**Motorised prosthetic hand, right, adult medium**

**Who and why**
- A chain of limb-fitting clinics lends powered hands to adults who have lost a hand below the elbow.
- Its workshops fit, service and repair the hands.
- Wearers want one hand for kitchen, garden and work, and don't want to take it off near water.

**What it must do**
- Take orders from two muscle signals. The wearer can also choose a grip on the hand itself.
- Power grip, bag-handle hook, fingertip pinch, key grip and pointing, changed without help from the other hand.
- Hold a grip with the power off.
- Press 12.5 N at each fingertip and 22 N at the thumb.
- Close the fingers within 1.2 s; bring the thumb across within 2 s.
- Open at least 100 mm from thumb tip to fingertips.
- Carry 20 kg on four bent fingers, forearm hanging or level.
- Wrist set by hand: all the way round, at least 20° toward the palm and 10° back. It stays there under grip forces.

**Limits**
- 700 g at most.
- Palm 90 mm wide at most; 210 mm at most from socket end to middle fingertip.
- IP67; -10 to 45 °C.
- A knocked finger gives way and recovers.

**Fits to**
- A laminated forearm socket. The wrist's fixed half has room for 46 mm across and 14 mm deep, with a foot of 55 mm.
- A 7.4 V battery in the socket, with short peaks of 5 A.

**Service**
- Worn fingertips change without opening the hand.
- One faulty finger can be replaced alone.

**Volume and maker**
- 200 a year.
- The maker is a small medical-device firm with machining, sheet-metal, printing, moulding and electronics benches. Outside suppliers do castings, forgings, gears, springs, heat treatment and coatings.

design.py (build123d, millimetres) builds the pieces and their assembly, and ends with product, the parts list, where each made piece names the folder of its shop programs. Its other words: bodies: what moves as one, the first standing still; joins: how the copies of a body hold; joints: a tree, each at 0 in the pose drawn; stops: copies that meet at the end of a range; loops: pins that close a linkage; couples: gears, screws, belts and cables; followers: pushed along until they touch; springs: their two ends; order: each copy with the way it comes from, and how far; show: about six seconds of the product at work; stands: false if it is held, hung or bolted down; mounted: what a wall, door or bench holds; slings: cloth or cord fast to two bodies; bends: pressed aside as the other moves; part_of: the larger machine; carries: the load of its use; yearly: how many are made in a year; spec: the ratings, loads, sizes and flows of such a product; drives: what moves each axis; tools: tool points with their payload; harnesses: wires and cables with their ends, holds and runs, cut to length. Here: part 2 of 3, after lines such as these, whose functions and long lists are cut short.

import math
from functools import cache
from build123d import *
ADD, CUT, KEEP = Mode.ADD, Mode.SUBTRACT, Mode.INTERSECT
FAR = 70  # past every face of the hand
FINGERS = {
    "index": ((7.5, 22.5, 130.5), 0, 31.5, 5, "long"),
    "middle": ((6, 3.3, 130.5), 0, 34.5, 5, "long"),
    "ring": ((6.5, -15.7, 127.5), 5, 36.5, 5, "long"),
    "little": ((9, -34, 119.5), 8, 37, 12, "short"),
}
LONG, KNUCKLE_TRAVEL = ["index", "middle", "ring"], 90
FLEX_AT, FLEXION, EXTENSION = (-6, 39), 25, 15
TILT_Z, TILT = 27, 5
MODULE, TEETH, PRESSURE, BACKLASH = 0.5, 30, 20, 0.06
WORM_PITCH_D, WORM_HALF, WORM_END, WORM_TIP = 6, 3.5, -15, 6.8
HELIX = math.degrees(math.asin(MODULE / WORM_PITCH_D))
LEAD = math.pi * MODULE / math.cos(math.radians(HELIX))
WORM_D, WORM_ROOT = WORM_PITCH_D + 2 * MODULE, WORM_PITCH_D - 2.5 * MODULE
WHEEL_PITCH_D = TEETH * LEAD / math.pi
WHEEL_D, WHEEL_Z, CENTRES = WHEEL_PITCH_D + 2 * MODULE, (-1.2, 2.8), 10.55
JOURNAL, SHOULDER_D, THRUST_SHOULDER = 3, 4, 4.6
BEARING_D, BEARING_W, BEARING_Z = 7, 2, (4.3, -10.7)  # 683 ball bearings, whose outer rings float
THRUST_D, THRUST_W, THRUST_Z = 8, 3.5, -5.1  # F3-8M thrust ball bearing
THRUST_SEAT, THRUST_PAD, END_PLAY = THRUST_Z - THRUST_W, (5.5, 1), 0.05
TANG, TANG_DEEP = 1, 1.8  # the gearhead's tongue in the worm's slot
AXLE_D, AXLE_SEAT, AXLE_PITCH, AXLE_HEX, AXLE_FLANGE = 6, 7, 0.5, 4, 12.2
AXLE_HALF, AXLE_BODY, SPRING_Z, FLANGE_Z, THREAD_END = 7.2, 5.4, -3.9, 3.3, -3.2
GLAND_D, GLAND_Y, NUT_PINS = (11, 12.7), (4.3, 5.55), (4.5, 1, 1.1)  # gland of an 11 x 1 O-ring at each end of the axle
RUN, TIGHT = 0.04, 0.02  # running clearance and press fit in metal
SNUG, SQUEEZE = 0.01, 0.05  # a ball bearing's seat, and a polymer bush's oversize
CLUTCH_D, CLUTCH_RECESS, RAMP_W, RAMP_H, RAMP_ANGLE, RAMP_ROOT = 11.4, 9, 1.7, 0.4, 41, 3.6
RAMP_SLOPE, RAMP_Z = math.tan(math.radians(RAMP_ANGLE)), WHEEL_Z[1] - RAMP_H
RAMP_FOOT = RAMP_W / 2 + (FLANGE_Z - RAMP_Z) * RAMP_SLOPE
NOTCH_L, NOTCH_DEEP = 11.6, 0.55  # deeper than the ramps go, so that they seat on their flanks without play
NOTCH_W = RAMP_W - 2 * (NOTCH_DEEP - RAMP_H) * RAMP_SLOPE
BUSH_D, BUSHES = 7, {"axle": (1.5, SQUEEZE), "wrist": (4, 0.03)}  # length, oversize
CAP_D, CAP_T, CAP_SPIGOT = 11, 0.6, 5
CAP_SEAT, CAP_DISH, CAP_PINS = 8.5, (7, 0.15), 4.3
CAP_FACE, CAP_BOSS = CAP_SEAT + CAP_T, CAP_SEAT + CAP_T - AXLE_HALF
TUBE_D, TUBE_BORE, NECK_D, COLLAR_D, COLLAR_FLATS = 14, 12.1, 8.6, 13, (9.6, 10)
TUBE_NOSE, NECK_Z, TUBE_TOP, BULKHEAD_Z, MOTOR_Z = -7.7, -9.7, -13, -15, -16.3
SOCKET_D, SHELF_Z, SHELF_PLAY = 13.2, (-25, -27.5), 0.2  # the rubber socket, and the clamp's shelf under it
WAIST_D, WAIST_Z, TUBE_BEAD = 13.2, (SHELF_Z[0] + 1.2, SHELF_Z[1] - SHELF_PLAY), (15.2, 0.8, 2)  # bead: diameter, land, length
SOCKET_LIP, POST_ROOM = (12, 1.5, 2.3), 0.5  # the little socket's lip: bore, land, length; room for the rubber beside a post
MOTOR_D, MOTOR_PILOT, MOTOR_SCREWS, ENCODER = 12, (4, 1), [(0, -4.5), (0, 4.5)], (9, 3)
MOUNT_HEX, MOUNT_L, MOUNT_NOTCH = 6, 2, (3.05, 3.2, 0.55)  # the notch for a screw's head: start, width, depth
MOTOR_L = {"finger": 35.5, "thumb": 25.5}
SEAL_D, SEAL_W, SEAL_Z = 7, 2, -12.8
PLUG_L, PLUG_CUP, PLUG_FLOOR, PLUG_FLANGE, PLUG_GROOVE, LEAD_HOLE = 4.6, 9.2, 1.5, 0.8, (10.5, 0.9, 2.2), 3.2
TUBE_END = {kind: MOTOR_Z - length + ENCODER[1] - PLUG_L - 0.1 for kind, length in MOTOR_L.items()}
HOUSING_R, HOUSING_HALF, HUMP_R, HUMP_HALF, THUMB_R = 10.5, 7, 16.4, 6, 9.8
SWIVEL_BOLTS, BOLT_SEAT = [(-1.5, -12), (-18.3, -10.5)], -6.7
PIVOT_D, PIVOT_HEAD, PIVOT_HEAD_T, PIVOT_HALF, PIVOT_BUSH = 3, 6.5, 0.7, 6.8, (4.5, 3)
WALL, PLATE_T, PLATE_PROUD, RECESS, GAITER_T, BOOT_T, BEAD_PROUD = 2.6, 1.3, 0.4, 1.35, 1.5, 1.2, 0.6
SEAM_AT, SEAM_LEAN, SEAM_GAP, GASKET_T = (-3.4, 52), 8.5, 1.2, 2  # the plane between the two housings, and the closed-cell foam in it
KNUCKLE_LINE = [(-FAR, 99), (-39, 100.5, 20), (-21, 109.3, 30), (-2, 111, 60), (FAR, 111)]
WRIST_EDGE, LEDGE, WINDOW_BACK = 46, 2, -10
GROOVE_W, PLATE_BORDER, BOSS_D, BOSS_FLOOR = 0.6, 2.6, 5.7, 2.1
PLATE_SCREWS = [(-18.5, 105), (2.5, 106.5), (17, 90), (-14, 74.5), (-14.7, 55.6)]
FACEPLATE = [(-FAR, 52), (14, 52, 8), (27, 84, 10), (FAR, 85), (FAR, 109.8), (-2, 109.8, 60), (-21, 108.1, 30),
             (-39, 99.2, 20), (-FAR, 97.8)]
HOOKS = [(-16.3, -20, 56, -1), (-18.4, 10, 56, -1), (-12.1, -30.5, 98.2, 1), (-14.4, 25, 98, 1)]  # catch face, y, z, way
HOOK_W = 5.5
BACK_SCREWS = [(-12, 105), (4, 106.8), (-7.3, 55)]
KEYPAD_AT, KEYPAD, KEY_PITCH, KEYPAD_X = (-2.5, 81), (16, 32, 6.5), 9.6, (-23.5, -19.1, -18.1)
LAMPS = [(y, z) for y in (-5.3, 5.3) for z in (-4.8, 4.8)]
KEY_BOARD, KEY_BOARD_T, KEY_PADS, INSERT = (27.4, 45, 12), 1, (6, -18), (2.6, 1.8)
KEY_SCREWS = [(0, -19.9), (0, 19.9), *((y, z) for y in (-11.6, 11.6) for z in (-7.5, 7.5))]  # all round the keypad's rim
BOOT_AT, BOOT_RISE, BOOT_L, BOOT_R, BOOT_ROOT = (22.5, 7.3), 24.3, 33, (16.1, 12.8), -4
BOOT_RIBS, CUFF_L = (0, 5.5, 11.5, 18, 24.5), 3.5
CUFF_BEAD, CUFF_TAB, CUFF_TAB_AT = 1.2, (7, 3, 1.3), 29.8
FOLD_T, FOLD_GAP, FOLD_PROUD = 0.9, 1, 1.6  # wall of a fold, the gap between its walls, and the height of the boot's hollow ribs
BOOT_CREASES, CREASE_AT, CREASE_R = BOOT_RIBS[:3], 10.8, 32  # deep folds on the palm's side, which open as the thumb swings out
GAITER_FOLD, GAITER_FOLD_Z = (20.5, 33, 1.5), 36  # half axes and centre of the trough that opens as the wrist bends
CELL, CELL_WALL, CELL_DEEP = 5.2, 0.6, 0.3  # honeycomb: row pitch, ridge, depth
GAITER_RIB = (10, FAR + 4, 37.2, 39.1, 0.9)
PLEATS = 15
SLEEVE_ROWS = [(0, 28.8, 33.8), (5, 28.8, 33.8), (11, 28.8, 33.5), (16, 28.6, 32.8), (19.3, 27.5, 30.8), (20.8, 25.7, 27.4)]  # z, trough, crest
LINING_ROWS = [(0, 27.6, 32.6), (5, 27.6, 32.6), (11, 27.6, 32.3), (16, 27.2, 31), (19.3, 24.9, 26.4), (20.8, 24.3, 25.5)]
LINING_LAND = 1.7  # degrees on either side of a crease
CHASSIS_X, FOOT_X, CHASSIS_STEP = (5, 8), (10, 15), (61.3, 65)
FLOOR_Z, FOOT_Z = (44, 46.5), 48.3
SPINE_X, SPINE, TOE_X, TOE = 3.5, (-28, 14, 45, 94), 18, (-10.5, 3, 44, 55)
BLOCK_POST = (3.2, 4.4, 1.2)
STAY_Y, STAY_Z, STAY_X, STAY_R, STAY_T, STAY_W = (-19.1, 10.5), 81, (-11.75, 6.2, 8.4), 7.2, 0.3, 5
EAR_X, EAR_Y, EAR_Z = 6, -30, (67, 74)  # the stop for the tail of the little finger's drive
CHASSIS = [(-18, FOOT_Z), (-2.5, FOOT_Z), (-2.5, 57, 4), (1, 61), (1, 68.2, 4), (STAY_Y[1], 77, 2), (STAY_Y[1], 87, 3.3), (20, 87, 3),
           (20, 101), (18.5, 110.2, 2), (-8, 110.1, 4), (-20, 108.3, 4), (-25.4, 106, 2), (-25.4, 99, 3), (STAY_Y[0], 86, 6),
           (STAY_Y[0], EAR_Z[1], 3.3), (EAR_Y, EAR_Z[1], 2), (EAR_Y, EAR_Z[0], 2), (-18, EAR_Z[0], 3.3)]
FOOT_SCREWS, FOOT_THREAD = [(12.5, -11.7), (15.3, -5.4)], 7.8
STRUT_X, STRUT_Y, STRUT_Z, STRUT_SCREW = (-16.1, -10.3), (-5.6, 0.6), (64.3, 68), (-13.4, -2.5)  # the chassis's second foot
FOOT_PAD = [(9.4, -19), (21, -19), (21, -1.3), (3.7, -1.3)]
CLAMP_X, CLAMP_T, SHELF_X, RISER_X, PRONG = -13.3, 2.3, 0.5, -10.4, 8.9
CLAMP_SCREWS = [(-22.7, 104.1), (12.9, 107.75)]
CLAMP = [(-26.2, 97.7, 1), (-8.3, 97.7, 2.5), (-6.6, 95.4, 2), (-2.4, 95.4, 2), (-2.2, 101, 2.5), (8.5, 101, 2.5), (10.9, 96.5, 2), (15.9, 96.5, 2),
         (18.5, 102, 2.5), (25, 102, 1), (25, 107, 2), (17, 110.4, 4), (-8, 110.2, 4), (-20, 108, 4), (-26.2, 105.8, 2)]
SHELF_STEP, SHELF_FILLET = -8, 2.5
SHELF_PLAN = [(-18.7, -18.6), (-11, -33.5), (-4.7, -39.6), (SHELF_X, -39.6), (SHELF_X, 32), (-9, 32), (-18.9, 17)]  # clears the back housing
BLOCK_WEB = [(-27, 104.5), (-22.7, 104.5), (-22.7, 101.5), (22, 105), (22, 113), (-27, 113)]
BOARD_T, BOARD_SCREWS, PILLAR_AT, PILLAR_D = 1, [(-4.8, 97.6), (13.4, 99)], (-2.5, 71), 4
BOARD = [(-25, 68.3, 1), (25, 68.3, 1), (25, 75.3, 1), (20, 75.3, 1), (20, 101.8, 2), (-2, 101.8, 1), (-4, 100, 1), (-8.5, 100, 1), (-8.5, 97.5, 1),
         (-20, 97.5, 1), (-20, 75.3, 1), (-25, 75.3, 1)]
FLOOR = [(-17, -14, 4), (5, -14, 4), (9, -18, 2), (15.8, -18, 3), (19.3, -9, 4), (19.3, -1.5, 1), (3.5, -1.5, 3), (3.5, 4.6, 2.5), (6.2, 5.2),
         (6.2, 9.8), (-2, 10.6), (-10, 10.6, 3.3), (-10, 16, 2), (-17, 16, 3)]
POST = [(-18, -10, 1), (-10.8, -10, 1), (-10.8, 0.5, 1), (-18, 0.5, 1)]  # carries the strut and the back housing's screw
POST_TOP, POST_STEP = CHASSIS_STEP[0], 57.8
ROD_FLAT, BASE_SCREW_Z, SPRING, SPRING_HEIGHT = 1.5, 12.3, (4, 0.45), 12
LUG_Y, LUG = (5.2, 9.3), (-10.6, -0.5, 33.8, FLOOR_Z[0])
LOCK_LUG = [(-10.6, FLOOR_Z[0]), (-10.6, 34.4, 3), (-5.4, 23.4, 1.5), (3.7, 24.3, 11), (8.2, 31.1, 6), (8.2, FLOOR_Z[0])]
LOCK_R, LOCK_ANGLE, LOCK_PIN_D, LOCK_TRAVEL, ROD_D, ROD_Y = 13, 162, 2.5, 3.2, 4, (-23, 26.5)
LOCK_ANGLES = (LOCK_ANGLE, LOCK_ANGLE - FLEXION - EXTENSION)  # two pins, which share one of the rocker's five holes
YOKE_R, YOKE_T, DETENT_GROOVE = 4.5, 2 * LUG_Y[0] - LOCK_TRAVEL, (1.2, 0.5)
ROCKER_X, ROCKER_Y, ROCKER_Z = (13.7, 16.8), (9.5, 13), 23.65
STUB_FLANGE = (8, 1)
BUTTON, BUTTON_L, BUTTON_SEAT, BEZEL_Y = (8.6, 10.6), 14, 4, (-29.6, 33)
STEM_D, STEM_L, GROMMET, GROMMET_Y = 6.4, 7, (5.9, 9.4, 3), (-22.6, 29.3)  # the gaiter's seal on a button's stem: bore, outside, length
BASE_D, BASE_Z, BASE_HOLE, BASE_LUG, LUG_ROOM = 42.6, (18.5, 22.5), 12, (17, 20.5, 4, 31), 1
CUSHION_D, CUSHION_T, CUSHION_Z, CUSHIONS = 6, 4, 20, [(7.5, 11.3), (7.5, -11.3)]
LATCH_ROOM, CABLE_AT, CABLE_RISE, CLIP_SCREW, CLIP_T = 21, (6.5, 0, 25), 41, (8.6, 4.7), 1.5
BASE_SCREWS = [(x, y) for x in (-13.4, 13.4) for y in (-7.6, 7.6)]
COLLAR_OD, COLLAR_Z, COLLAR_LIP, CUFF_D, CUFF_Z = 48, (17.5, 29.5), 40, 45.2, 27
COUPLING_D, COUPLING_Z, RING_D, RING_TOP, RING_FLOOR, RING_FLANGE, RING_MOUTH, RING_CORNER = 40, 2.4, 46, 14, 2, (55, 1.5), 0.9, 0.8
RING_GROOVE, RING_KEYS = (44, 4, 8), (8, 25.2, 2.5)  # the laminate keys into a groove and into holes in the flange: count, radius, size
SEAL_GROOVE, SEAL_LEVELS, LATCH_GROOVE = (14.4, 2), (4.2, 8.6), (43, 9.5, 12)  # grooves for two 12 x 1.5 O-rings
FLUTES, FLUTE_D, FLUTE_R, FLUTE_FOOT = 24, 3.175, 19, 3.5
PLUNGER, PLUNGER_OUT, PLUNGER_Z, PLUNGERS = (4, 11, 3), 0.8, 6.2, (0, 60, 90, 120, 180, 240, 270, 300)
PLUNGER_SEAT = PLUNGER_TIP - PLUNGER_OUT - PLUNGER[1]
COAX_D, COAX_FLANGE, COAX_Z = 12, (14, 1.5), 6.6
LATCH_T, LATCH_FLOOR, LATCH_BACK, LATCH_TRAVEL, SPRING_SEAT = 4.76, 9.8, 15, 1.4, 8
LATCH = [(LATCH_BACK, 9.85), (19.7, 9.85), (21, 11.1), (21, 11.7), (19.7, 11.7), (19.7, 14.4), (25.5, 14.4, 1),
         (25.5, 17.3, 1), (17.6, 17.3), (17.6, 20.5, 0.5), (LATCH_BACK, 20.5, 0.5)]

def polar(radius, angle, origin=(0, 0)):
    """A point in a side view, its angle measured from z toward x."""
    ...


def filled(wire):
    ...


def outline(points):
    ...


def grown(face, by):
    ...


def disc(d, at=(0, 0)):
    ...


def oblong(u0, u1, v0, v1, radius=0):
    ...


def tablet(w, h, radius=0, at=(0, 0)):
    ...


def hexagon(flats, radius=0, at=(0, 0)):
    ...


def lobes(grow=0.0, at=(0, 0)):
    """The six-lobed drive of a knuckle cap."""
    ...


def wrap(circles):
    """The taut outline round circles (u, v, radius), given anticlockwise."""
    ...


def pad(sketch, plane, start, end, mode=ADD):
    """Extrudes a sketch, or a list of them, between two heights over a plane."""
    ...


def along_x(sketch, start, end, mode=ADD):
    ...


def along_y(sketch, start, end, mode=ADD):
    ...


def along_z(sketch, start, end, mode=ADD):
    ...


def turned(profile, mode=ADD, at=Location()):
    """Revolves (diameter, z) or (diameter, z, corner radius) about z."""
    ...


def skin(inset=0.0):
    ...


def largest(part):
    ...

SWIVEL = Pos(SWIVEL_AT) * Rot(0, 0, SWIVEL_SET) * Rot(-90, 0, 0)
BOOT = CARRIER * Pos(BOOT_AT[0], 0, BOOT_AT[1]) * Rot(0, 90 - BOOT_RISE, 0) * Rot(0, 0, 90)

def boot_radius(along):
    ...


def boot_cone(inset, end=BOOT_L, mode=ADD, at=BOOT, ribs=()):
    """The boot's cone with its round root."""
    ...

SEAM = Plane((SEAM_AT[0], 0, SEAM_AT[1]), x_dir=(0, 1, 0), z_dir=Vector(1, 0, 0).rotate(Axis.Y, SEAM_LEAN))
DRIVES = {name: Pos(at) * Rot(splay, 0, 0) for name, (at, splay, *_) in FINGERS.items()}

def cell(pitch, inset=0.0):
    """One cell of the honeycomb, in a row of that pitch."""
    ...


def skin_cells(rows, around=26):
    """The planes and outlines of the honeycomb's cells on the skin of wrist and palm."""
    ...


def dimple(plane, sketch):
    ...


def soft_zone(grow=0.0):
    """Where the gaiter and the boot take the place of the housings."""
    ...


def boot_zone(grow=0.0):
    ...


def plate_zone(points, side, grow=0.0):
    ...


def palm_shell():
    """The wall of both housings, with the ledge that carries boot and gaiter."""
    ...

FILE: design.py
def make_faceplate():
    with BuildPart() as hollow:
        add(skin(PLATE_T))
        for x, y, z, way in HOOKS:
            barb = [(-30, -0.4), (x + 1.3, -0.4), (x + 1.3, 0.3), (x + 0.4, 0.75), (x + 0.05, 0.75), (x + 0.05, 0.4), (-30, 0.4)]
            along_y(outline([(u, z + way * v) for u, v in barb]), y - HOOK_W / 2, y + HOOK_W / 2, CUT)
    with BuildPart() as part:
        add(skin())
        add(plate_zone(FACEPLATE, -1), mode=KEEP)
        add(hollow.part, mode=CUT)
        along_x(grown(tablet(*KEYPAD, KEYPAD_AT), 0.4), -FAR, 0, CUT)
    return part.part


def gasket_side(side):
    """The housings' rim on the little finger's side (-1) or the thumb's (1)."""
    rims = [SEAM.to_local_coords(f) for f in (palm_shell() & (SEAM * tablet(200, 300))).faces()]
    return filled(max((f for f in rims if f.center().X * side > 0), key=lambda f: f.area).outer_wire())


def seam_gasket(side):
    with BuildPart() as part:
        along_z(gasket_side(side), 0, GASKET_T)
    return part.part


def make_long_gasket():
    return seam_gasket(-1)


def make_short_gasket():
    return seam_gasket(1)


def make_keypad():
    """Three keys and four lamp windows; z points out of the back of the hand."""
    top, flange = KEYPAD_X[2] - KEYPAD_X[0], KEYPAD_X[2] - KEYPAD_X[1]
    keys = [(0, k * KEY_PITCH) for k in (-1, 0, 1)]
    with BuildPart() as part:
        along_z(tablet(*KEYPAD), 0, top - 0.4)
        fillet(part.edges().group_by(Axis.Z)[-1], 0.8)
        along_z(grown(tablet(*KEYPAD), 1.4), 0, flange + 0.25)  # the rim is squeezed by the key board
        along_z([disc(8.2, p) - disc(6.6, p) for p in keys], top - 0.4, top)
        along_z([disc(4, p) for p in keys], top - 0.4, top - 0.1)
        along_z([disc(1.8, p) for p in LAMPS], top - 0.8, top, CUT)
        along_z([disc(7.4, p) for p in keys], 0, 2.15, CUT)
        along_z([disc(7.4, p) - disc(3, p) for p in keys], 0, top - 1.4, CUT)
        along_z([disc(3.4, p) for p in LAMPS], 0, top - 1.6, CUT)
    return part.part


def socket_bore(name, end):
    """The bore for a drive's tube keeps the water out while the drive rocks; the little finger's is short, and has a lip."""
    bore, land, length = SOCKET_LIP
    mouth = [(SOCKET_D, TUBE_TOP)] if name in LONG else [(SOCKET_D, TUBE_TOP - length), (bore, TUBE_TOP - land), (bore, TUBE_TOP)]
    turned([(0, end), (SOCKET_D, end), *mouth, (0, TUBE_TOP)], at=Pos(-CENTRES, 0, 0))


def drive_socket(name):
    """The room for one drive in the knuckle block, in the drive's frame."""
    with BuildPart() as room:
        along_y(oblong(-HUMP_R - 0.05, 0.05, TUBE_TOP, 10), -HUMP_HALF - 0.05, HUMP_HALF + 0.05)
        socket_bore(name, -45)
    return room.part


def knuckle_relief(name):
    """What is scooped out of the knuckle block's top for one finger, in the drive's frame."""
    r = HOUSING_R + 0.4
    side = outline([(-32, -12), (-HUMP_R - 1.2, -0.3, 2), (-r, -0.3), (-r, -r, r - 0.4), (1, -r), (30, -r - 9), (30, 40), (-32, 40)])
    with BuildPart() as room:
        along_y(side, -25 if name == "little" else -10.2, 25 if name == "index" else 10.2)
    return room.part


def block_posts():
    return [tablet(*BLOCK_POST, p) for p in CLAMP_SCREWS]


def make_knuckle_block():
    with BuildPart() as seam:
        pad(tablet(200, 300), SEAM, -GROOVE_W / 2, GROOVE_W / 2)
        add(skin(CELL_DEEP), mode=CUT)
    with BuildPart() as part:
        add(skin())
        add(seam.part, mode=CUT)
        along_x(Pos(0, -0.25) * outline([*KNUCKLE_LINE, (FAR, 132), (-FAR, 132)]), -FAR, FAR, KEEP)  # presses on the housings' rims
        along_x(outline(BLOCK_WEB), CLAMP_X, CHASSIS_X[0])
        for name, place in DRIVES.items():
            pad(disc(TUBE_D + 2.8, (-CENTRES, 0)), Plane(place), SHELF_Z[0] if name in LONG else TUBE_TOP - 4, TUBE_TOP - 0.5)
        for name, place in DRIVES.items():
            add(place * knuckle_relief(name), mode=CUT)
            add(place * drive_socket(name), mode=CUT)
        along_x([tablet(BLOCK_POST[0] + POST_ROOM, BLOCK_POST[1] + 1.5, BLOCK_POST[2], (y, z - 0.75)) for y, z in CLAMP_SCREWS],
                CLAMP_X, CHASSIS_X[0] + 2, CUT)
        along_x(shelves()[0], CLAMP_X, FAR, CUT)
        # valleys between the knuckles, back and front
        for y, z in ((-25, 120), (-5.7, 129), (13, 130)):
            turned([(0, -19), (9, 0), (9, 6), (0, 6)], CUT, Pos(-15.5, y, z) * Rot(0, 17, 0))
        for y in (-5.2, 13.2):
            turned([(0, -8), (5, 0), (5, 3), (0, 3)], CUT, Pos(12.6, y, 119) * Rot(0, 4, 0))
    return largest(part.part)


def button_section(grow=0.0):
    return tablet(BUTTON[0] + 2 * grow, BUTTON[1] + 2 * grow, 3 + grow)


def gaiter_panels():
    low, high = COLLAR_Z[1] + 2, WRIST_EDGE + 4
    return [oblong(4.4, FAR, low, high, 2.5), oblong(-FAR, -16, low, high, 2.5)]


@cache
def gaiter_outside():
    with BuildPart() as beads:
        along_y([grown(p, 1.6) - p for p in gaiter_panels()] + [oblong(*GAITER_RIB)], -FAR, FAR)
        add(skin(-BEAD_PROUD), mode=KEEP)
    with BuildPart() as part:
        add(skin())
        add(gaiter_cells(), mode=CUT)
        add(skin(CELL_DEEP))
        along_z(tablet(100, 100), COLLAR_Z[1], 52, KEEP)
        add(beads.part)
    return part.part


@cache
def gaiter_cells():
    with BuildPart() as cells:
        add([dimple(plane, sketch) for plane, sketch in skin_cells(range(3))])
        along_y([grown(p, -0.3) - grown(oblong(*GAITER_RIB), 0.3) - oblong(-80, 80, WRIST_EDGE - 0.5, 60) for p in gaiter_panels()], -FAR, FAR, KEEP)
    return [s for s in cells.solids() if s.volume > 7 and not all(boot_zone().solid().is_inside(v) for v in s.vertices())]


def gaiter_cuff():
    top = COLLAR_Z[1]
    return [(CUFF_D - 2, CUFF_Z), (CUFF_D, CUFF_Z), (CUFF_D, top), (CUFF_D + 1.2, top), (CUFF_D + 1.2, top + 0.8), (CUFF_D - 2, top + 0.8)]


def gaiter_hollows(grow=0.0):
    """The room of the fold across front and back, and of the two buttons' wells."""
    x, y, centre = GAITER_FOLD
    trough = Pos(0, centre) * Face(Wire([Edge.make_ellipse(y - grow, x - grow)])).rotate(Axis.Z, 90)
    with BuildPart() as room:
        along_z(tablet(90, 90) - trough - oblong(FLEX_AT[0] - 8 + grow, FLEX_AT[0] + 10 - grow, -FAR, FAR), GAITER_FOLD_Z - grow, GAITER_FOLD_Z + FOLD_GAP + grow)
        for side, floor in zip((-1, 1), GROMMET_Y):
            along_y(Pos(*FLEX_AT) * button_section(0.2 + grow), *sorted((floor - side * grow, side * 44)))
    return room.part


def make_wrist_gaiter():
    """Its fold, 5 deep, pays out the 8 mm that front or back must lengthen by. A tongue laps under the boot's edge."""
    bore, hub, length = GROMMET
    with BuildPart() as hollow:
        add(skin(GAITER_T))
        add(gaiter_hollows(FOLD_T), mode=CUT)
        add(boot_zone(0.9), mode=CUT)
    with BuildPart() as under_tongue:
        add(skin(GAITER_T + FOLD_T))
        add(boot_zone(1.2), mode=KEEP)
    with BuildPart() as over_tongue:
        add(boot_zone())
        add(skin(GAITER_T), mode=CUT)
    with BuildPart() as ledge:
        add(skin(GAITER_T))
        add(boot_zone(1.5), mode=KEEP)
        add(soft_zone(-LEDGE), mode=CUT)
    with BuildPart() as part:
        add(gaiter_outside())
        add(soft_zone(), mode=KEEP)
        add(boot_zone(-LEDGE - 0.5), mode=CUT)
        for room in (under_tongue, over_tongue, hollow, ledge):
            add(room.part, mode=CUT)
        along_z(disc(CUFF_D - 2), CUFF_Z, COLLAR_Z[1] + 1, CUT)
        with BuildPart():
            turned(gaiter_cuff())
            for side, floor, rim in zip((-1, 1), GROMMET_Y, BEZEL_Y):
                along_y(Pos(*FLEX_AT) * button_section(0.3 + FOLD_T), *sorted((floor - side * FOLD_T, rim)))
                along_y(disc(hub, FLEX_AT), *sorted((floor - side * length, floor)))
        with BuildPart(mode=CUT):
            add(gaiter_hollows())
            along_y(disc(bore, FLEX_AT), -FAR, FAR)
    return largest(part.part)


@cache
def boot_cells(around=14):
    cells, lean = [], (BOOT_R[0] - BOOT_R[1]) / BOOT_L
    for row in range(1, 7):
        z = CELL * row - 1.6
        with BuildPart() as punch:
            tangent = Plane((boot_radius(z) + 0.05, 0, z), x_dir=(0, 1, 0), z_dir=(1, 0, lean))
            loft([tangent * cell(math.tau * boot_radius(z) / around), tangent.offset(-1.5) * cell(math.tau * boot_radius(z) / around, 0.5)], ruled=True)
            boot_cone(CELL_DEEP, BOOT_L + 5, CUT, Rot(0, 0, 180))
            for rib in (*BOOT_RIBS, BOOT_L):
                along_z(disc(60), rib - 1.45, rib + 1.45, CUT)
        for k in range(around):
            cells += [BOOT * Rot(0, 0, (k + row % 2 / 2 + 0.25) * 360 / around) * s for s in punch.solids() if s.volume > 1.2]
    return [c for c in cells if not skin(-2.5).is_inside(c.center())]


def apron_cells():
    """The cells round the boot's root."""
    cells = []
    for plane, sketch in skin_cells(range(2, 9)):
        at = Plane(BOOT).to_local_coords(plane.origin)
        clear = math.hypot(at.X, at.Y, min(at.Z - BOOT_ROOT, 0)) > boot_radius(BOOT_ROOT) + 2.6
        if clear and boot_zone().solid().is_inside(plane.origin):
            cells.append(dimple(plane, sketch))
    return cells


@cache
def boot_outside():
    tab = tablet(*CUFF_TAB, (0, CUFF_TAB_AT))
    with BuildPart() as cuff:
        pad(tab - grown(tab, -0.8), Plane(BOOT * Plane.YZ.location), -20, 0)
        pad(disc(40), Plane(BOOT), BOOT_L - CUFF_BEAD, BOOT_L)
        boot_cone(-BEAD_PROUD, BOOT_L + 1, KEEP)
    with BuildPart() as part:
        add(skin())
        add(apron_cells(), mode=CUT)
        add(skin(CELL_DEEP))
        add(boot_zone(), mode=KEEP)
        boot_cone(0, ribs=BOOT_RIBS)
        add(boot_cells(), mode=CUT)
        add(cuff.part)
    return part.part


def boot_creases(grow=0.0):
    """The room of the deep folds, each just beyond a rib."""
    crescent = oblong(-25, 0, -17, 17) - disc(2 * (CREASE_R - grow), (CREASE_R - CREASE_AT, 0))
    with BuildPart() as room:
        for rib in BOOT_CREASES:
            start = rib + FOLD_GAP / 2 + FOLD_T
            pad(crescent, Plane(BOOT), start - grow, start + FOLD_GAP + grow)
    return room.part


def make_thumb_boot():
    """A bellows: its five hollow ribs pay out 9 mm all round, and its three creases 24 more on the side that must lengthen by 29."""
    with BuildPart() as hollow:
        boot_cone(BOOT_T, BOOT_L + 1, ribs=BOOT_RIBS)
        add(boot_creases(FOLD_T), mode=CUT)
    with BuildPart() as part:
        add(boot_outside())
        add(skin(GAITER_T), mode=CUT)
        add(hollow.part, mode=CUT)
        add(boot_creases(), mode=CUT)
    return largest(part.part)


def stem_profile():
    return [(STEM_D - 0.6, -BUTTON_L), (STEM_D, 0.4 - BUTTON_L), (STEM_D, STEM_L - BUTTON_L)]


def make_wrist_button():
    """Its turned stem slides in the gaiter's greased grommet; z points out of the wrist, from the button's face."""
    with BuildPart() as part:
        along_z(button_section(), STEM_L - BUTTON_L, 0)
        chamfer(part.edges().group_by(Axis.Z)[-1], 0.6)
        turned([(0, -BUTTON_L), *stem_profile(), (0, STEM_L - BUTTON_L)])
        along_z([tablet(0.6, 20, 0, (1.5 * k, 0)).rotate(Axis.Z, 45) for k in range(-3, 4)], -0.35, 0, CUT)
        along_z(disc(ROD_D + 0.05) & oblong(-3, ROD_FLAT + 0.03, -3, 3), -BUTTON_L, BUTTON_SEAT - BUTTON_L, CUT)
    return part.part


def make_wrist_collar():
    bottom, top = COLLAR_Z
    with BuildPart() as part:
        turned([(COLLAR_LIP + 0.2, bottom), (COLLAR_OD, bottom), (COLLAR_OD, top, 0.5), (CUFF_D, top), (CUFF_D, CUFF_Z),
                (BASE_D + 1.4, CUFF_Z), (BASE_D + 0.3, BASE_Z[0]), (COLLAR_LIP + 0.2, BASE_Z[0])])
    return part.part


def sleeve_form(inside=False):
    rings, land = [], LINING_LAND if inside else 0
    for z, trough, crest in LINING_ROWS if inside else SLEEVE_ROWS:
        creases = [k * 360 / PLEATS + 0.25 * (z - 8) * math.sin(2.4 * (k % PLEATS)) for k in range(PLEATS + 1)]
        folds = [[(*polar(radius, angle), z) for radius, angle in ((trough, a + land), (crest, (a + b) / 2), (trough, b - land))]
                 for a, b in zip(creases, creases[1:])]
        edges = []
        for fold, following in zip(folds, folds[1:] + folds[:1]):
            edges += [Edge.make_three_point_arc(*fold), *([Edge.make_line(fold[2], following[0])] if inside else [])]
        rings.append(Wire(edges))
    return Solid.make_loft(rings)


def make_pleated_sleeve():
    outside, inside = sleeve_form().faces(), sleeve_form(inside=True).faces()
    ends = [faces.filter_by(GeomType.PLANE).sort_by(Axis.Z) for faces in (outside, inside)]
    hems = [Face(outer.outer_wire(), [inner.outer_wire()]) for outer, inner in zip(*ends)]
    with BuildPart() as part:
        add(Solid(Shell([*(outside + inside).filter_by(GeomType.BSPLINE), *hems])))
    return part.part


# ================================================================ drive train
def make_worm():
    seat, upper, flank = JOURNAL + SNUG, BEARING_Z[0], math.tan(math.radians(PRESSURE))
    gap = [(d / 2, way * (LEAD / 4 + (d - WORM_PITCH_D) / 2 * flank))
           for d, way in ((WORM_ROOT, -1), (WORM_D + 0.3, -1), (WORM_D + 0.3, 1), (WORM_ROOT, 1))]
    groove = Solid.sweep(Plane.XZ * outline(gap), Wire([Edge.make_helix(LEAD, LEAD, WORM_PITCH_D / 2)]), is_frenet=True)
    with BuildPart() as part:
        turned([(0, WORM_END), (seat - 0.4, WORM_END), (seat, WORM_END + 0.4), (seat, THRUST_Z), (THRUST_SHOULDER, THRUST_Z),
                (THRUST_SHOULDER, -WORM_HALF), (WORM_D, -WORM_HALF), (WORM_D, WORM_HALF), (SHOULDER_D, WORM_HALF), (SHOULDER_D, upper),
                (seat, upper), (seat, WORM_TIP - 0.3), (seat - 0.6, WORM_TIP), (0, WORM_TIP)])
        for k in range(-3, 3):
            add(Pos(0, 0, k * LEAD) * groove, mode=CUT)
        along_z(tablet(2 * JOURNAL, TANG), WORM_END, WORM_END + TANG_DEEP, CUT)
    return part.part


def wheel_teeth():
    pitch, angle = WHEEL_PITCH_D / 2, math.radians(PRESSURE)
    base, root = pitch * math.cos(angle), pitch - 1.25 * MODULE

    def half_tooth(r):
        roll = math.acos(base / max(r, base))
        return math.degrees((LEAD / 2 - BACKLASH) / WHEEL_PITCH_D + math.tan(angle) - angle - math.tan(roll) + roll)

    radii, edges = (root, base, pitch, WHEEL_D / 2), []
    for k in range(TEETH):
        middle = 90 + k * 360 / TEETH
        up, down = ([polar(r, middle + way * half_tooth(r)) for r in radii] for way in (-1, 1))
        following = polar(root, middle + 360 / TEETH - half_tooth(root))
        edges += [Edge.make_line(*up[:2]), Edge.make_three_point_arc(*up[1:]), Edge.make_line(up[3], down[3]),
                  Edge.make_three_point_arc(*down[:0:-1]), Edge.make_line(down[1], down[0]), Edge.make_line(down[0], following)]
    return filled(Wire(edges))


def make_thrust_pad():
    """A grip presses the worm onto its thrust bearing (203 to 390 N of the 590 that it bears); opening presses its tip onto this pad."""
    with BuildPart() as part:
        along_z(disc(THRUST_PAD[0]), 0, THRUST_PAD[1])
    return part.part


def make_worm_wheel():
    """Case-hardened, as its teeth have no throat. Two of them carry: 1.5 GPa on the flank at the rated torque and 2.3 at the peak;
    the root takes 280 MPa in a grip, and 540 when the clutch lets go."""
    back, face = WHEEL_Z
    twist, flare = math.degrees(math.tan(math.radians(HELIX)) / (WHEEL_PITCH_D / 2)), 2 * NOTCH_DEEP * RAMP_SLOPE
    with BuildPart() as part:
        add(Solid.extrude_linear_with_rotation(Pos(0, 0, back) * wheel_teeth().rotate(Axis.Z, twist * back),
                                               (0, 0, back), (0, 0, face - back), twist * (face - back)))
        along_z(disc(AXLE_SEAT), back, face, CUT)
        along_z(disc(CLUTCH_RECESS), face - NOTCH_DEEP, face, CUT)
        loft([Pos(0, 0, face - NOTCH_DEEP) * tablet(NOTCH_L, NOTCH_W), Pos(0, 0, face) * tablet(NOTCH_L + flare, NOTCH_W + flare)], ruled=True, mode=CUT)
    return part.part


def axle_profile():
    journal, seat, land = AXLE_D - RUN, AXLE_SEAT - RUN, GLAND_D[0]
    return [(journal - 0.6, -AXLE_HALF), (journal, 0.3 - AXLE_HALF), (journal, -AXLE_BODY), (seat - 0.5, -AXLE_BODY), (seat, 0.25 - AXLE_BODY),
            (seat, RAMP_Z), (CLUTCH_D, RAMP_Z), (CLUTCH_D, FLANGE_Z), (AXLE_FLANGE, FLANGE_Z), (AXLE_FLANGE, GLAND_Y[0]),
            (land, GLAND_Y[0]), (land, AXLE_BODY), (journal, AXLE_BODY), (journal, AXLE_HALF - 0.3), (journal - 0.6, AXLE_HALF)]


def ramp_plan():
    """The two ramps and the hub between them, seen along the axle."""
    plan = (disc(2 * RAMP_ROOT) + tablet(CLUTCH_D + 1, 2 * RAMP_FOOT)).face()
    return plan.fillet_2d(1.7, [v for v in plan.vertices() if abs(v.X) < RAMP_ROOT])


def make_knuckle_axle():
    """Two ramps on its flange drive it from the wheel, and ride out of the wheel's face under overload, in fingers and thumb alike.

    The springs press with 230 N, and with 290 when the ramps are out. With the friction of wheel on axle and worm, the clutch holds
    2.3 N m against a grip's load and lets go by 2.9; the other way it holds 1.9 and lets go by 2.4.
    """
    with BuildPart() as part:
        turned([(0, -AXLE_HALF), *axle_profile(), (0, AXLE_HALF)])
        along_z(disc(AXLE_FLANGE) - ramp_plan(), RAMP_Z, FLANGE_Z, CUT)
        flanks = [outline([(side * RAMP_W / 2, RAMP_Z), (side * RAMP_FOOT, FLANGE_Z), (side * 4, FLANGE_Z), (side * 4, RAMP_Z)]) for side in (-1, 1)]
        along_x(flanks, RAMP_ROOT, CLUTCH_D, CUT)
        along_x(flanks, -CLUTCH_D, -RAMP_ROOT, CUT)
        along_z(hexagon(AXLE_HEX), -8, 8, CUT)
    return part.part


def nut_profile():
    land, lip = GLAND_D[0], -GLAND_Y[0]
    return [(land - 0.3, -AXLE_BODY), (land, 0.15 - AXLE_BODY), (land, lip), (AXLE_FLANGE, lip), (AXLE_FLANGE, SPRING_Z)]


def make_clutch_nut():
    """Sets the springs' force with a pin spanner; thread lock holds and seals it."""
    radius, d, deep = NUT_PINS
    with BuildPart() as part:
        turned([(AXLE_SEAT, -AXLE_BODY), *nut_profile(), (AXLE_SEAT, SPRING_Z)])
        for x in (-radius, radius):
            turned([(0, 0), (d, 0), (d, deep - 0.3 * d), (0, deep)], CUT, Pos(x, 0, -AXLE_BODY))
    return part.part


def countersink(d, at):
    """For an ISO 10642 head, flush with the plane z = 0 of at."""
    turned([(0, 1), (2.25 * d, 1), (2.25 * d, 0), (0, -1.125 * d)], CUT, at)


def knuckle_cap(tapped):
    """Its lobes are pressed into the fork, and its hexagon is set in the axle with retaining compound: no play. The face is z = 0."""
    with BuildPart() as part:
        turned([(0, 0), (CAP_D - 0.4, 0), (CAP_D, -0.2), (CAP_D, -CAP_T), (0, -CAP_T)])
        along_z(lobes(), -CAP_BOSS, -CAP_T)
        along_z(hexagon(AXLE_HEX - TIGHT, 0.3), -CAP_BOSS - CAP_SPIGOT, -CAP_BOSS)
        along_z(disc(CAP_DISH[0]), -CAP_DISH[1], 0, CUT)
        along_z([disc(0.9, (0, y)) for y in (-CAP_PINS, CAP_PINS)], -0.3, 0, CUT)
        along_z(disc(2 if tapped else 2.2), -10, 0, CUT)
        if not tapped:
            countersink(2, Pos(0, 0, -CAP_DISH[1]))
    return part.part


def make_knuckle_cap():
    return knuckle_cap(False)


def make_tapped_knuckle_cap():
    return knuckle_cap(True)


def bead_profile():
    """The bead under a finger tube's waist hangs on the knuckle clamp; its cone leads it through the rubber socket."""
    (d, land, length), top = TUBE_BEAD, WAIST_Z[1]
    return [(TUBE_D, top - length), (d, top - land), (d, top)]


def nose_profile():
    """One bore carries the thrust bearing, the worm's lower bearing and the shaft seal."""
    return [(THRUST_D + 0.1, TUBE_NOSE), (THRUST_D + 0.1, THRUST_SEAT), (SEAL_D + 0.2, THRUST_SEAT), (SEAL_D + SNUG, THRUST_SEAT - 0.2), (SEAL_D + SNUG, SEAL_Z)]


def tube_shoulder():
    return [(TUBE_D - 0.6, TUBE_TOP), (TUBE_D, TUBE_TOP - 0.3)]


def drive_tube(kind):
    end = TUBE_END[kind]
    waist = [(TUBE_D, WAIST_Z[0]), *((WAIST_D, z) for z in WAIST_Z), *bead_profile()[::-1]] if kind == "finger" else []
    with BuildPart() as part:
        turned([(COLLAR_D, TUBE_NOSE), (COLLAR_D, NECK_Z), (NECK_D, NECK_Z), (NECK_D, TUBE_TOP), *tube_shoulder(), *waist, (TUBE_D, end),
                (TUBE_BORE + 0.5, end), (TUBE_BORE, end + 0.6), (TUBE_BORE, BULKHEAD_Z), (0, BULKHEAD_Z), (0, SEAL_Z), *nose_profile()[::-1]])
        along_z(hexagon(MOUNT_HEX), BULKHEAD_Z, SEAL_Z, CUT)
        along_z(disc(TUBE_D + 1) - tablet(*COLLAR_FLATS), NECK_Z, TUBE_NOSE, CUT)
    return part.part


def make_finger_drive_tube():
    return drive_tube("finger")


def make_thumb_drive_tube():
    return drive_tube("thumb")


def mount_key():
    return hexagon(MOUNT_HEX - 2 * RUN, 0.3)


def mount_notches():
    start, wide, _ = MOUNT_NOTCH
    return [oblong(-wide / 2, wide / 2, *sorted((side * start, side * MOTOR_D * 0.75)), 1.3) for side in (-1, 1)]


def make_motor_mount():
    """Screwed to the gearhead's face on the bench; its hexagon slides into the tube's bulkhead and takes the motor's torque."""
    with BuildPart() as part:
        along_z(disc(MOTOR_D), MOTOR_Z, BULKHEAD_Z)
        along_z(mount_key(), BULKHEAD_Z, BULKHEAD_Z + MOUNT_L)
        along_z(mount_notches(), BULKHEAD_Z - MOUNT_NOTCH[2], BULKHEAD_Z, CUT)
        along_z([disc(MOTOR_PILOT[0]), *(disc(1.8, p) for p in MOTOR_SCREWS)], MOTOR_Z, BULKHEAD_Z + MOUNT_L, CUT)
    return part.part


def make_tube_plug():
    """Its rim passes over the encoder, and keeps the motor's can in its place."""
    d, (groove, low, high) = TUBE_BORE - 0.06, PLUG_GROOVE
    with BuildPart() as part:
        turned([(LEAD_HOLE, -PLUG_FLANGE), (TUBE_D - 0.2, -PLUG_FLANGE), (TUBE_D - 0.2, 0), (d, 0), (d, low), (groove, low), (groove, high),
                (d, high), (d, PLUG_L - 0.3), (d - 0.6, PLUG_L), (PLUG_CUP, PLUG_L), (PLUG_CUP, PLUG_FLOOR), (LEAD_HOLE, PLUG_FLOOR)])
    return part.part


def make_lead_seal():
    """Squeezed between the tube's plug and the six wires. Silicone potting fills the gaps between the wires"""
    with BuildPart() as part:
        turned([(1.8, -PLUG_FLANGE - 0.8), (3.9, -PLUG_FLANGE - 0.8), (3.9, -PLUG_FLANGE), (LEAD_HOLE + 0.3, -PLUG_FLANGE),
                (LEAD_HOLE + 0.3, 1.1), (LEAD_HOLE - 0.1, 1.5), (1.8, 1.5)])
    return part.part


def bush_profile(length, over):
    d = BUSH_D + over
    return [(d - 0.3, length), (d, length - 0.3), (d, 0)]


def bush(length, over):
    with BuildPart() as part:
        turned([(AXLE_D + over, length), *bush_profile(length, over), (AXLE_D + over, 0)])  # the bore closes to size when pressed in
    return part.part


def make_axle_bush():
    return bush(*BUSHES["axle"])


def make_wrist_bush():
    return bush(*BUSHES["wrist"])


# ================================================================ frame
def strut_side():
    (end, knee), (seat, top), under = STRUT_X, STRUT_Z, CHASSIS_STEP[0]
    return outline([(SPINE_X, under), (SPINE_X, top), (knee, top), (knee, seat), (end, seat), (end, under)])


def make_chassis():
    """A plate with a thick spine, a foot, and a strut over the thumb's motor to a second foot; its two posts carry the knuckle clamp."""
    (back, front), (heel, instep), (low, high) = CHASSIS_X, FOOT_X, CHASSIS_STEP
    with BuildPart() as part:
        along_x(outline(CHASSIS), back, instep)
        along_x(outline(CHASSIS) & oblong(*SPINE), SPINE_X, back)
        along_x(outline(CHASSIS) & oblong(*TOE), instep, TOE_X)
        along_x(block_posts(), CLAMP_X, back)
        along_y([oblong(front, instep, high, 120), oblong(SPINE_X, heel, 40, low)], -FAR, FAR, CUT)
        along_x(oblong(-FAR, STAY_Y[0], low, STAY_Z), SPINE_X, EAR_X, CUT)
        along_y(strut_side(), *STRUT_Y)
        along_z(disc(3.4, STRUT_SCREW), POST_TOP, STRUT_Z[0], CUT)
        along_x([disc(2, p) for p in (*PLATE_SCREWS, PILLAR_AT)], SPINE_X, instep, CUT)
        for d, deep in ((2, 4.3), (1.6, 5)):
            along_x([disc(d, p) for p in CLAMP_SCREWS], CLAMP_X, CLAMP_X + deep, CUT)
            for start in (STAY_Y[0], STAY_Y[1] - deep):
                along_y(disc(d, (STAY_X[1], STAY_Z)), start, start + deep, CUT)
        for p in FOOT_SCREWS:
            turned([(0, 0), (3, 0), (3, FOOT_THREAD), (2.5, FOOT_THREAD), (2.5, FOOT_THREAD + 1.9), (0, FOOT_THREAD + 2.65)], CUT, Pos(*p, FOOT_Z))
    return part.part


def make_tube_stay():
    """A hoop round the tails of the two middle drives: a knock on the fingers can't rock them into the main board."""
    (back, screw_x, end), (left, right) = STAY_X, STAY_Y
    with BuildPart() as part:
        along_z(oblong(back - STAY_T, 40, left - STAY_T, right + STAY_T, STAY_R + STAY_T) - oblong(back, 50, left, right, STAY_R), -STAY_W / 2, STAY_W / 2)
        along_x(tablet(FAR, FAR), end, FAR, CUT)
        along_y(disc(2.2, (screw_x, 0)), -FAR, FAR, CUT)
    return part.part


def on_shelf(name, y, z):
    """(y, z) in the hand of a point in a finger drive's frame."""
    return tuple((DRIVES[name] * Pos(0, y, z)).position)[1:]


def shelf_corners():
    top, under = SHELF_Z
    return ([on_shelf("ring", 8.6, under), on_shelf("middle", SHELF_STEP, under), on_shelf("index", PRONG, under), on_shelf("index", PRONG, top),
             on_shelf("middle", -8.6, top), (*on_shelf("ring", 6.8, top), SHELF_FILLET), on_shelf("ring", -9.7, top), on_shelf("ring", -9.7, under)],
            [on_shelf("little", y, z) for y, z in ((-PRONG, top), (-PRONG, under), (PRONG, under), (PRONG, top))])


def shelves():
    """Seen from the palm: the shelf of the three long fingers, and the little finger's."""
    return [outline(corners) for corners in shelf_corners()]


def shelf_web():
    """Both shelves, with the riser that joins them behind the tubes."""
    long, little = shelf_corners()
    return outline([*long[:-1], (*on_shelf("little", 3.8, SHELF_Z[0]), SHELF_FILLET), *little[:-1], (*on_shelf("ring", -7.5, SHELF_Z[1]), SHELF_FILLET)])


def fork(name):
    """Seen from the fingers: the slot that takes a tube's waist."""
    x, y, _ = (DRIVES[name] * Pos(-CENTRES, 0, sum(SHELF_Z) / 2)).position
    lean, r = math.radians(FINGERS[name][1]), WAIST_D / 2 + 0.1
    half = r / math.cos(lean) + (SHELF_Z[0] - SHELF_Z[1]) / 2 * math.tan(lean) + 0.1
    return outline([(x - r, y - half, r), (SHELF_X + 6, y - half), (SHELF_X + 6, y + half), (x - r, y + half, r)])

def make_knuckle_clamp():
    """Its forked shelf slides in between the tubes' beads and the chassis's posts: the carried load passes from metal to metal."""
    with BuildPart() as part:
        along_x(outline(CLAMP), CLAMP_X - CLAMP_T, CLAMP_X)
        along_x(shelves(), CLAMP_X, SHELF_X)
        along_x(shelf_web(), CLAMP_X, RISER_X)
        along_z(outline(SHELF_PLAN), 80, 120, KEEP)
        along_z([fork(name) for name in FINGERS], 80, 120, CUT)
        along_x([disc(2.2, p) for p in CLAMP_SCREWS] + [disc(2, p) for p in (*BOARD_SCREWS, *BACK_SCREWS[:2])], CLAMP_X - CLAMP_T, CLAMP_X, CUT)
        for y, z in CLAMP_SCREWS:
            countersink(2, Pos(CLAMP_X - CLAMP_T, y, z) * Rot(0, -90, 0))
    return part.part


def make_board_pillar():
    with BuildPart() as part:
        along_z(disc(PILLAR_D) - disc(2.2), 0, SPINE_X - CLAMP_X - BOARD_T)
    return part.part


def board_view(points):
    """From (y, z) of the hand to a board that faces the back of the hand."""
    return [(-y, *rest) for y, *rest in points]


def make_main_board():
    with BuildPart() as part:
        along_z(outline(board_view(BOARD)), 0, BOARD_T)
        along_z([disc(2.2, p) for p in board_view([*BOARD_SCREWS, PILLAR_AT])], 0, BOARD_T, CUT)
    return part.part


def make_key_board():
    with BuildPart() as part:
        along_z(tablet(*KEY_BOARD), 0, KEY_BOARD_T)
        along_z([disc(1.9, p) for p in KEY_SCREWS], 0, KEY_BOARD_T, CUT)
    return part.part


# ================================================================ wrist
LOCK_PINS = [polar(LOCK_R, angle, FLEX_AT) for angle in LOCK_ANGLES]
LOCK_HOLES = [polar(LOCK_R, angle, FLEX_AT) for angle in sorted({a + bend for a in LOCK_ANGLES for bend in (FLEXION, 0, -EXTENSION)})]


def post_head():
    return outline(POST) & oblong(STRUT_X[0], 0, -FAR, FAR)


def make_wrist_bracket():
    """The lug on the lock's side is a wide plate: 20 N m on the wrist put 770 N on each of its two pins, 160 MPa in shear."""
    with BuildPart() as part:
        along_z(outline(FLOOR), *FLOOR_Z)
        along_z(outline(POST), FLOOR_Z[0], POST_STEP)
        along_z(post_head(), POST_STEP, POST_TOP)
        along_z(outline(FLOOR) & outline(FOOT_PAD), FLOOR_Z[1], FOOT_Z)
        along_y(outline(LOCK_LUG), -LUG_Y[1], -LUG_Y[0])
        along_y(oblong(*LUG), *LUG_Y)
        along_y([disc(BUSH_D, FLEX_AT), *(disc(LOCK_PIN_D + 0.1, p) for p in LOCK_PINS)], -LUG_Y[1], LUG_Y[1], CUT)
        along_z([disc(3.3, p) for p in FOOT_SCREWS] + [disc(2, p) for p in swivel_bolts()], FLOOR_Z[0], FOOT_Z, CUT)
        for p in FOOT_SCREWS:
            countersink(3, Pos(*p, FLOOR_Z[0]) * Rot(180, 0, 0))
        for d, deep in ((3, FOOT_THREAD), (2.5, FOOT_THREAD + 0.8)):
            along_z(disc(d, STRUT_SCREW), POST_TOP - deep, POST_TOP, CUT)
        along_x(disc(2, BACK_SCREWS[2]), -20, -10, CUT)
    return part.part


def swivel_bolts():
    return [tuple((SWIVEL * Pos(x, 0, z)).position)[:2] for x, z in SWIVEL_BOLTS]


def rocker_side():
    """Its two slopes stop the bracket's floor at the ends of flexion and extension."""
    rise, end = FLOOR_Z[0] - FLEX_AT[1], ROCKER_X[1]
    front, rear = polar(rise, FLEXION, FLEX_AT), polar(rise, -EXTENSION, FLEX_AT)
    rear_end = polar((rear[0] + end) / math.cos(math.radians(EXTENSION)), -90 - EXTENSION, rear)
    return outline([(-end, ROCKER_Z), (end, ROCKER_Z), (end, 30.5), polar(16, 90 + FLEXION, front), polar(3, 90 + FLEXION, front),
                    (FLEX_AT[0], FLOOR_Z[0] - 0.3), polar(2.5, -90 - EXTENSION, rear), rear_end])


def rocker_window():
    return tablet(2 * ROCKER_X[0], 2 * ROCKER_Y[0], 2.45)


def make_wrist_rocker():
    with BuildPart() as part:
        along_y(rocker_side(), -ROCKER_Y[1], ROCKER_Y[1])
        along_z(rocker_window(), 20, 50, CUT)
        along_y(disc(AXLE_D, FLEX_AT), -20, 20, CUT)
        along_y([disc(LOCK_PIN_D + 0.1, p) for p in LOCK_HOLES], -20, -6, CUT)
        along_x(disc(3.1, (0, TILT_Z)), -20, 20, CUT)
        along_x(disc(3, (0, FLEX_AT[1])), -20, -10, CUT)
    return part.part


def stub_profile():
    wall, length = ROCKER_Y[1] - ROCKER_Y[0], ROCKER_Y[1] - LUG_Y[0] - 0.2
    return [(AXLE_D - 0.6, length), (AXLE_D - RUN, length - 0.3), (AXLE_D - RUN, wall), (AXLE_D + 2 * TIGHT, wall - 0.3),
            (AXLE_D + 2 * TIGHT, 0), (STUB_FLANGE[0], 0), (STUB_FLANGE[0], -STUB_FLANGE[1])]


def make_wrist_axle():
    """One of two hollow stubs; the lock rod slides through both."""
    profile = stub_profile()
    with BuildPart() as part:
        turned([(ROD_D + 0.1, profile[0][1]), *profile, (ROD_D + 0.1, profile[-1][1])])
    return part.part


def rod_notch():
    """Where the yoke's set screw stands."""
    return -LOCK_TRAVEL / 2 - ROD_Y[0]


def make_lock_rod():
    length = ROD_Y[1] - ROD_Y[0]
    with BuildPart() as part:
        along_z(disc(ROD_D), 0, length)
        chamfer(part.edges().filter_by(GeomType.CIRCLE), 0.3)
        for start in (0, length - BUTTON_SEAT):
            along_z(oblong(ROD_FLAT, 3, -3, 3), start, start + BUTTON_SEAT, CUT)
        along_x(disc(2.1, (0, rod_notch())), ROD_FLAT, 3, CUT)
    return part.part


def yoke_side():
    return wrap([(0, 0, YOKE_R), *((*polar(LOCK_R, angle), 2.6) for angle in LOCK_ANGLES)])


def detent_heights():
    return [YOKE_T - LUG_Y[0] + travel for travel in (0, LOCK_TRAVEL)]


def make_lock_yoke():
    """Carries the lock pins on the rod; a ball plunger drops into one groove when locked, the other when free."""
    wide, deep = DETENT_GROOVE
    with BuildPart() as part:
        along_z(yoke_side(), 0, YOKE_T)
        along_z([disc(ROD_D + 0.03), *(disc(LOCK_PIN_D - TIGHT, polar(LOCK_R, angle)) for angle in LOCK_ANGLES)], 0, YOKE_T, CUT)
        for z in detent_heights():
            along_z(grown(yoke_side(), 1) - grown(yoke_side(), -deep), z - wide / 2, z + wide / 2, CUT)
        along_x(disc(2, (0, YOKE_T / 2)), 0, YOKE_R, CUT)
        along_x(disc(3, (0, YOKE_T / 2)), YOKE_R, LOCK_R, CUT)
    return part.part


def base_lugs():
    inner, outer, half, _ = BASE_LUG
    return [oblong(*sorted((side * inner, side * outer)), -half, half, 0.8) for side in (-1, 1)]


def latch_windows():
    return [oblong(-4, 4, *sorted((side * (LATCH_BACK - LATCH_TRAVEL), side * LATCH[-2][0])), 1.6) for side in (-1, 1)]


def lug_room():
    """The bracket's lock plate dips in here when the wrist is both bent and tilted."""
    return oblong(-11, 2, -LUG_Y[1] - 0.4, 1.4 - LUG_Y[0], 1.7)


def make_wrist_base():
    with BuildPart() as part:
        along_z(disc(BASE_D) - disc(BASE_HOLE), *BASE_Z)
        along_z(base_lugs(), BASE_Z[1], BASE_LUG[3])
        along_z(latch_windows(), BASE_Z[0], LATCH_ROOM, CUT)
        along_z(lug_room(), BASE_Z[1] - LUG_ROOM, BASE_Z[1], CUT)
        along_z([disc(2, CLIP_SCREW), *(disc(2.5, p) for p in BASE_SCREWS)], *BASE_Z, CUT)
        along_z([disc(CUSHION_D + 0.5, p) for p in CUSHIONS], CUSHION_Z, BASE_Z[1], CUT)
        along_x(disc(3 - TIGHT, (0, TILT_Z)), -30, 30, CUT)
    return part.part


def make_cable_clip():
    """Takes the wrist cable's pull off its solder joints."""
    eye, deck = Plane(Pos(CABLE_AT) * Rot(0, 90 - CABLE_RISE, 0)), BASE_Z[1]
    with BuildPart() as part:
        along_z(oblong(6.3, 11, -2.4, 7, 1), deck, deck + CLIP_T)
        pad(disc(5), eye, -1.3, 1.3)
        pad(disc(3.2), eye, -4, 4, CUT)
        along_z(disc(2.2, CLIP_SCREW), deck, deck + CLIP_T, CUT)
        along_z(disc(BASE_D), deck - 3, deck, CUT)
    return part.part


def make_tilt_cushion():
    with BuildPart() as part:
        along_z(disc(CUSHION_D), 0, CUSHION_T)
    return part.part


def latch_slots():
    half = LATCH_T / 2 + 0.1
    slot = (oblong(-half, half, SPRING_SEAT, 30) + oblong(-4.2, 4.2, SPRING_SEAT, SPRING_SEAT + 3.5, 1.7)).face()
    return [slot, slot.rotate(Axis.Z, 180)]


def flute_places():
    return [polar(FLUTE_R, 360 * k / FLUTES) for k in range(FLUTES)]


def coupling_profile():
    plug = COUPLING_D - 0.1
    return [(plug - 1.2, COUPLING_Z), (plug, COUPLING_Z + 0.6), (plug, RING_TOP + 0.05), (COLLAR_OD, RING_TOP + 0.05),
            (COLLAR_OD, COLLAR_Z[0]), (COLLAR_LIP, COLLAR_Z[0]), (COLLAR_LIP, BASE_Z[0])]


def seal_grooves():
    return [(z - SEAL_GROOVE[1] / 2, z + SEAL_GROOVE[1] / 2) for z in SEAL_LEVELS]


def make_wrist_coupling():
    """Its bore seals on the coaxial plug and on the socket, so the contacts lie dry; latches, detents and screws lie outside the seals."""
    top = BASE_Z[0]
    with BuildPart() as part:
        turned([(COAX_D + 0.1, COUPLING_Z), *coupling_profile(), (COAX_D + 0.1, top)])
        along_z(disc(COAX_FLANGE[0]), top - COAX_FLANGE[1], top, CUT)
        for groove in seal_grooves():
            along_z(disc(SEAL_GROOVE[0]), *groove, CUT)
        for angle in PLUNGERS:
            pad(disc(PLUNGER[0] - TIGHT, (0, PLUNGER_Z)), Plane.YZ.rotated((0, 0, angle)), PLUNGER_SEAT, COUPLING_D, CUT)
        along_z(latch_slots(), LATCH_FLOOR, top, CUT)
        along_z([disc(2.9, p) for p in BASE_SCREWS], COUPLING_Z, top, CUT)
        along_z([disc(4.8, p) for p in BASE_SCREWS], COUPLING_Z, BASE_SCREW_Z, CUT)
    return part.part


def make_release_latch():
    with BuildPart() as part:
        along_z(outline(LATCH), 0, LATCH_T)
    return part.part


def ring_keys():
    count, radius, _ = RING_KEYS
    return [polar(radius, 360 * k / count) for k in range(count)]


def ring_profile():
    d, thick = RING_FLANGE
    return [(RING_D, RING_TOP), (RING_D, thick + 0.6), (RING_D + 1.2, thick), (d, thick), (d, 0)]


def make_socket_ring():
    """Its flutes run out at the mouth, so that the detent balls slide in and out along them."""
    with BuildPart() as part:
        turned([(COAX_D - TIGHT, 0), *ring_profile()[::-1], (COUPLING_D + 2 * RING_MOUTH, RING_TOP), (COUPLING_D, RING_TOP - RING_MOUTH),
                (COUPLING_D, RING_FLOOR, RING_CORNER), (COAX_D - TIGHT, RING_FLOOR)])
        along_z(disc(LATCH_GROOVE[0]), *LATCH_GROOVE[1:], CUT)
        along_z(disc(RING_D + 1) - disc(RING_GROOVE[0]), *RING_GROOVE[1:], CUT)
        along_z([disc(FLUTE_D, p) for p in flute_places()], FLUTE_FOOT, RING_TOP, CUT)
        along_z([disc(RING_KEYS[2], p) for p in ring_keys()], 0, RING_FLANGE[1], CUT)
    return part.part


def make_latch_spring():
    with BuildPart() as part:
        along_z(disc(SPRING[0]) - disc(SPRING[0] - 2 * SPRING[1]), 0, LATCH_BACK - SPRING_SEAT)
    return part.part


# ================================================================ bought parts
def revolved(profile):
    with BuildPart() as part:
        turned(profile)
    return part.part


def sleeve(bore, d, length):
    return revolved([(bore, 0), (d, 0), (d, length), (bore, length)])


def dowel(d, length):
    return revolved([(0, 0), (0.8 * d, 0), (d, 0.1 * d), (d, length - 0.1 * d), (0.8 * d, length), (0, length)])


def o_ring(bore, cord):
    """As stretched into its groove, and not yet squeezed."""
    return Solid.make_torus((bore + cord) / 2, cord / 2)


def screw(head, d, length):
    shank = [(0, -length), (0.75 * d, -length), (d, 0.12 * d - length)]
    if head == "tapping":
        shank = [(0, -length), (0.2 * d, -length), (d, 0.8 * d - length)]
    cap = {1.6: 3, 2: 3.8, 2.5: 4.5, 3: 5.5}[d]
    top, socket = {
        "cap": ([(d, 0), (cap, 0), (cap, 0.9 * d), (0.92 * cap, d), (0, d)], 0.55 * d),
        "countersunk": ([(d, -0.62 * d), (2.24 * d, 0), (0, 0)], 0.44 * d),
        "tapping": ([(d, 0), (cap, 0), (cap, 0.48 * d), (0.7 * cap, 0.83 * d), (0, 0.83 * d)], 0.45 * d),
        "wafer": ([(d, 0), (PIVOT_HEAD, 0), (PIVOT_HEAD, 0.5), (PIVOT_HEAD - 0.4, PIVOT_HEAD_T), (0, PIVOT_HEAD_T)], 0.55),
        "thin": ([(d, 0), (2.8, 0), (2.8, 0.5), (0, 0.5)], 0.4),
        "set": ([(d, 0), (0, 0)], 0.58 * d)}[head]
    with BuildPart() as part:
        turned(shank + top)
        along_z(hexagon(0.45 * d if head == "set" else 0.7 * d), top[-1][1] - socket, top[-1][1], CUT)
    return part.part


def gearmotor(kind):
    """Motor, encoder and planetary head in one can, with a pilot and two tapped holes in its face."""
    end, (cap, cap_l), (pilot, pilot_l) = MOTOR_Z - MOTOR_L[kind], ENCODER, MOTOR_PILOT
    with BuildPart() as part:
        turned([(0, end), (cap, end), (cap, end + cap_l), (MOTOR_D, end + cap_l), (MOTOR_D, MOTOR_Z - 12), (MOTOR_D - 0.5, MOTOR_Z - 11.7),
                (MOTOR_D, MOTOR_Z - 11.4), (MOTOR_D, MOTOR_Z), (pilot - TIGHT, MOTOR_Z), (pilot - TIGHT, MOTOR_Z + pilot_l),
                (JOURNAL + RUN, MOTOR_Z + pilot_l), (JOURNAL + RUN, MOTOR_Z - 4), (0, MOTOR_Z - 4)])
        along_z([disc(1.6, p) for p in MOTOR_SCREWS], MOTOR_Z - 2.5, MOTOR_Z, CUT)
    return part.part


def motor_shaft():
    with BuildPart() as part:
        along_z(disc(JOURNAL), MOTOR_Z - 3.95, WORM_END - 0.1)
        along_z(disc(JOURNAL) & tablet(4, TANG - RUN), WORM_END - 0.1, WORM_END + TANG_DEEP - 0.1)
    return part.part


def spring_stack():
    """Four disc springs in series, as fitted."""
    high, thick = (WHEEL_Z[0] - SPRING_Z) / 4, 0.5
    with BuildPart() as part:
        for z, way in ((0, 1), (2 * high, -1), (2 * high, 1), (4 * high, -1)):
            turned([(d, z + way * h) for d, h in ((7.2, 0), (7.8, 0), (14, high - thick), (14, high), (13.4, high), (7.2, thick))])
    return part.part


def rotation_plunger():
    """The ball's tip is at z = 0, pressed in by 0.1 of its 0.9 of travel."""
    d, length, ball = PLUNGER
    with BuildPart() as part:
        along_z(disc(d), -PLUNGER_OUT - length, -PLUNGER_OUT)
        along_z(disc(ball + RUN), -PLUNGER_OUT - ball, 0, CUT)
    return part.part


def plunger_ball():
    with BuildPart() as part:
        add(Pos(0, 0, -PLUNGER[2] / 2) * Solid.make_sphere(PLUNGER[2] / 2))
    return part.part


def ball_plunger():
    """The ball's tip is at z = 0."""
    with BuildPart() as part:
        along_z(disc(3), -7.5, -0.5)
        add(Pos(0, 0, -0.8) * Solid.make_sphere(0.8))
        along_z(hexagon(1.5), -7.5, -6, CUT)
    return part.part
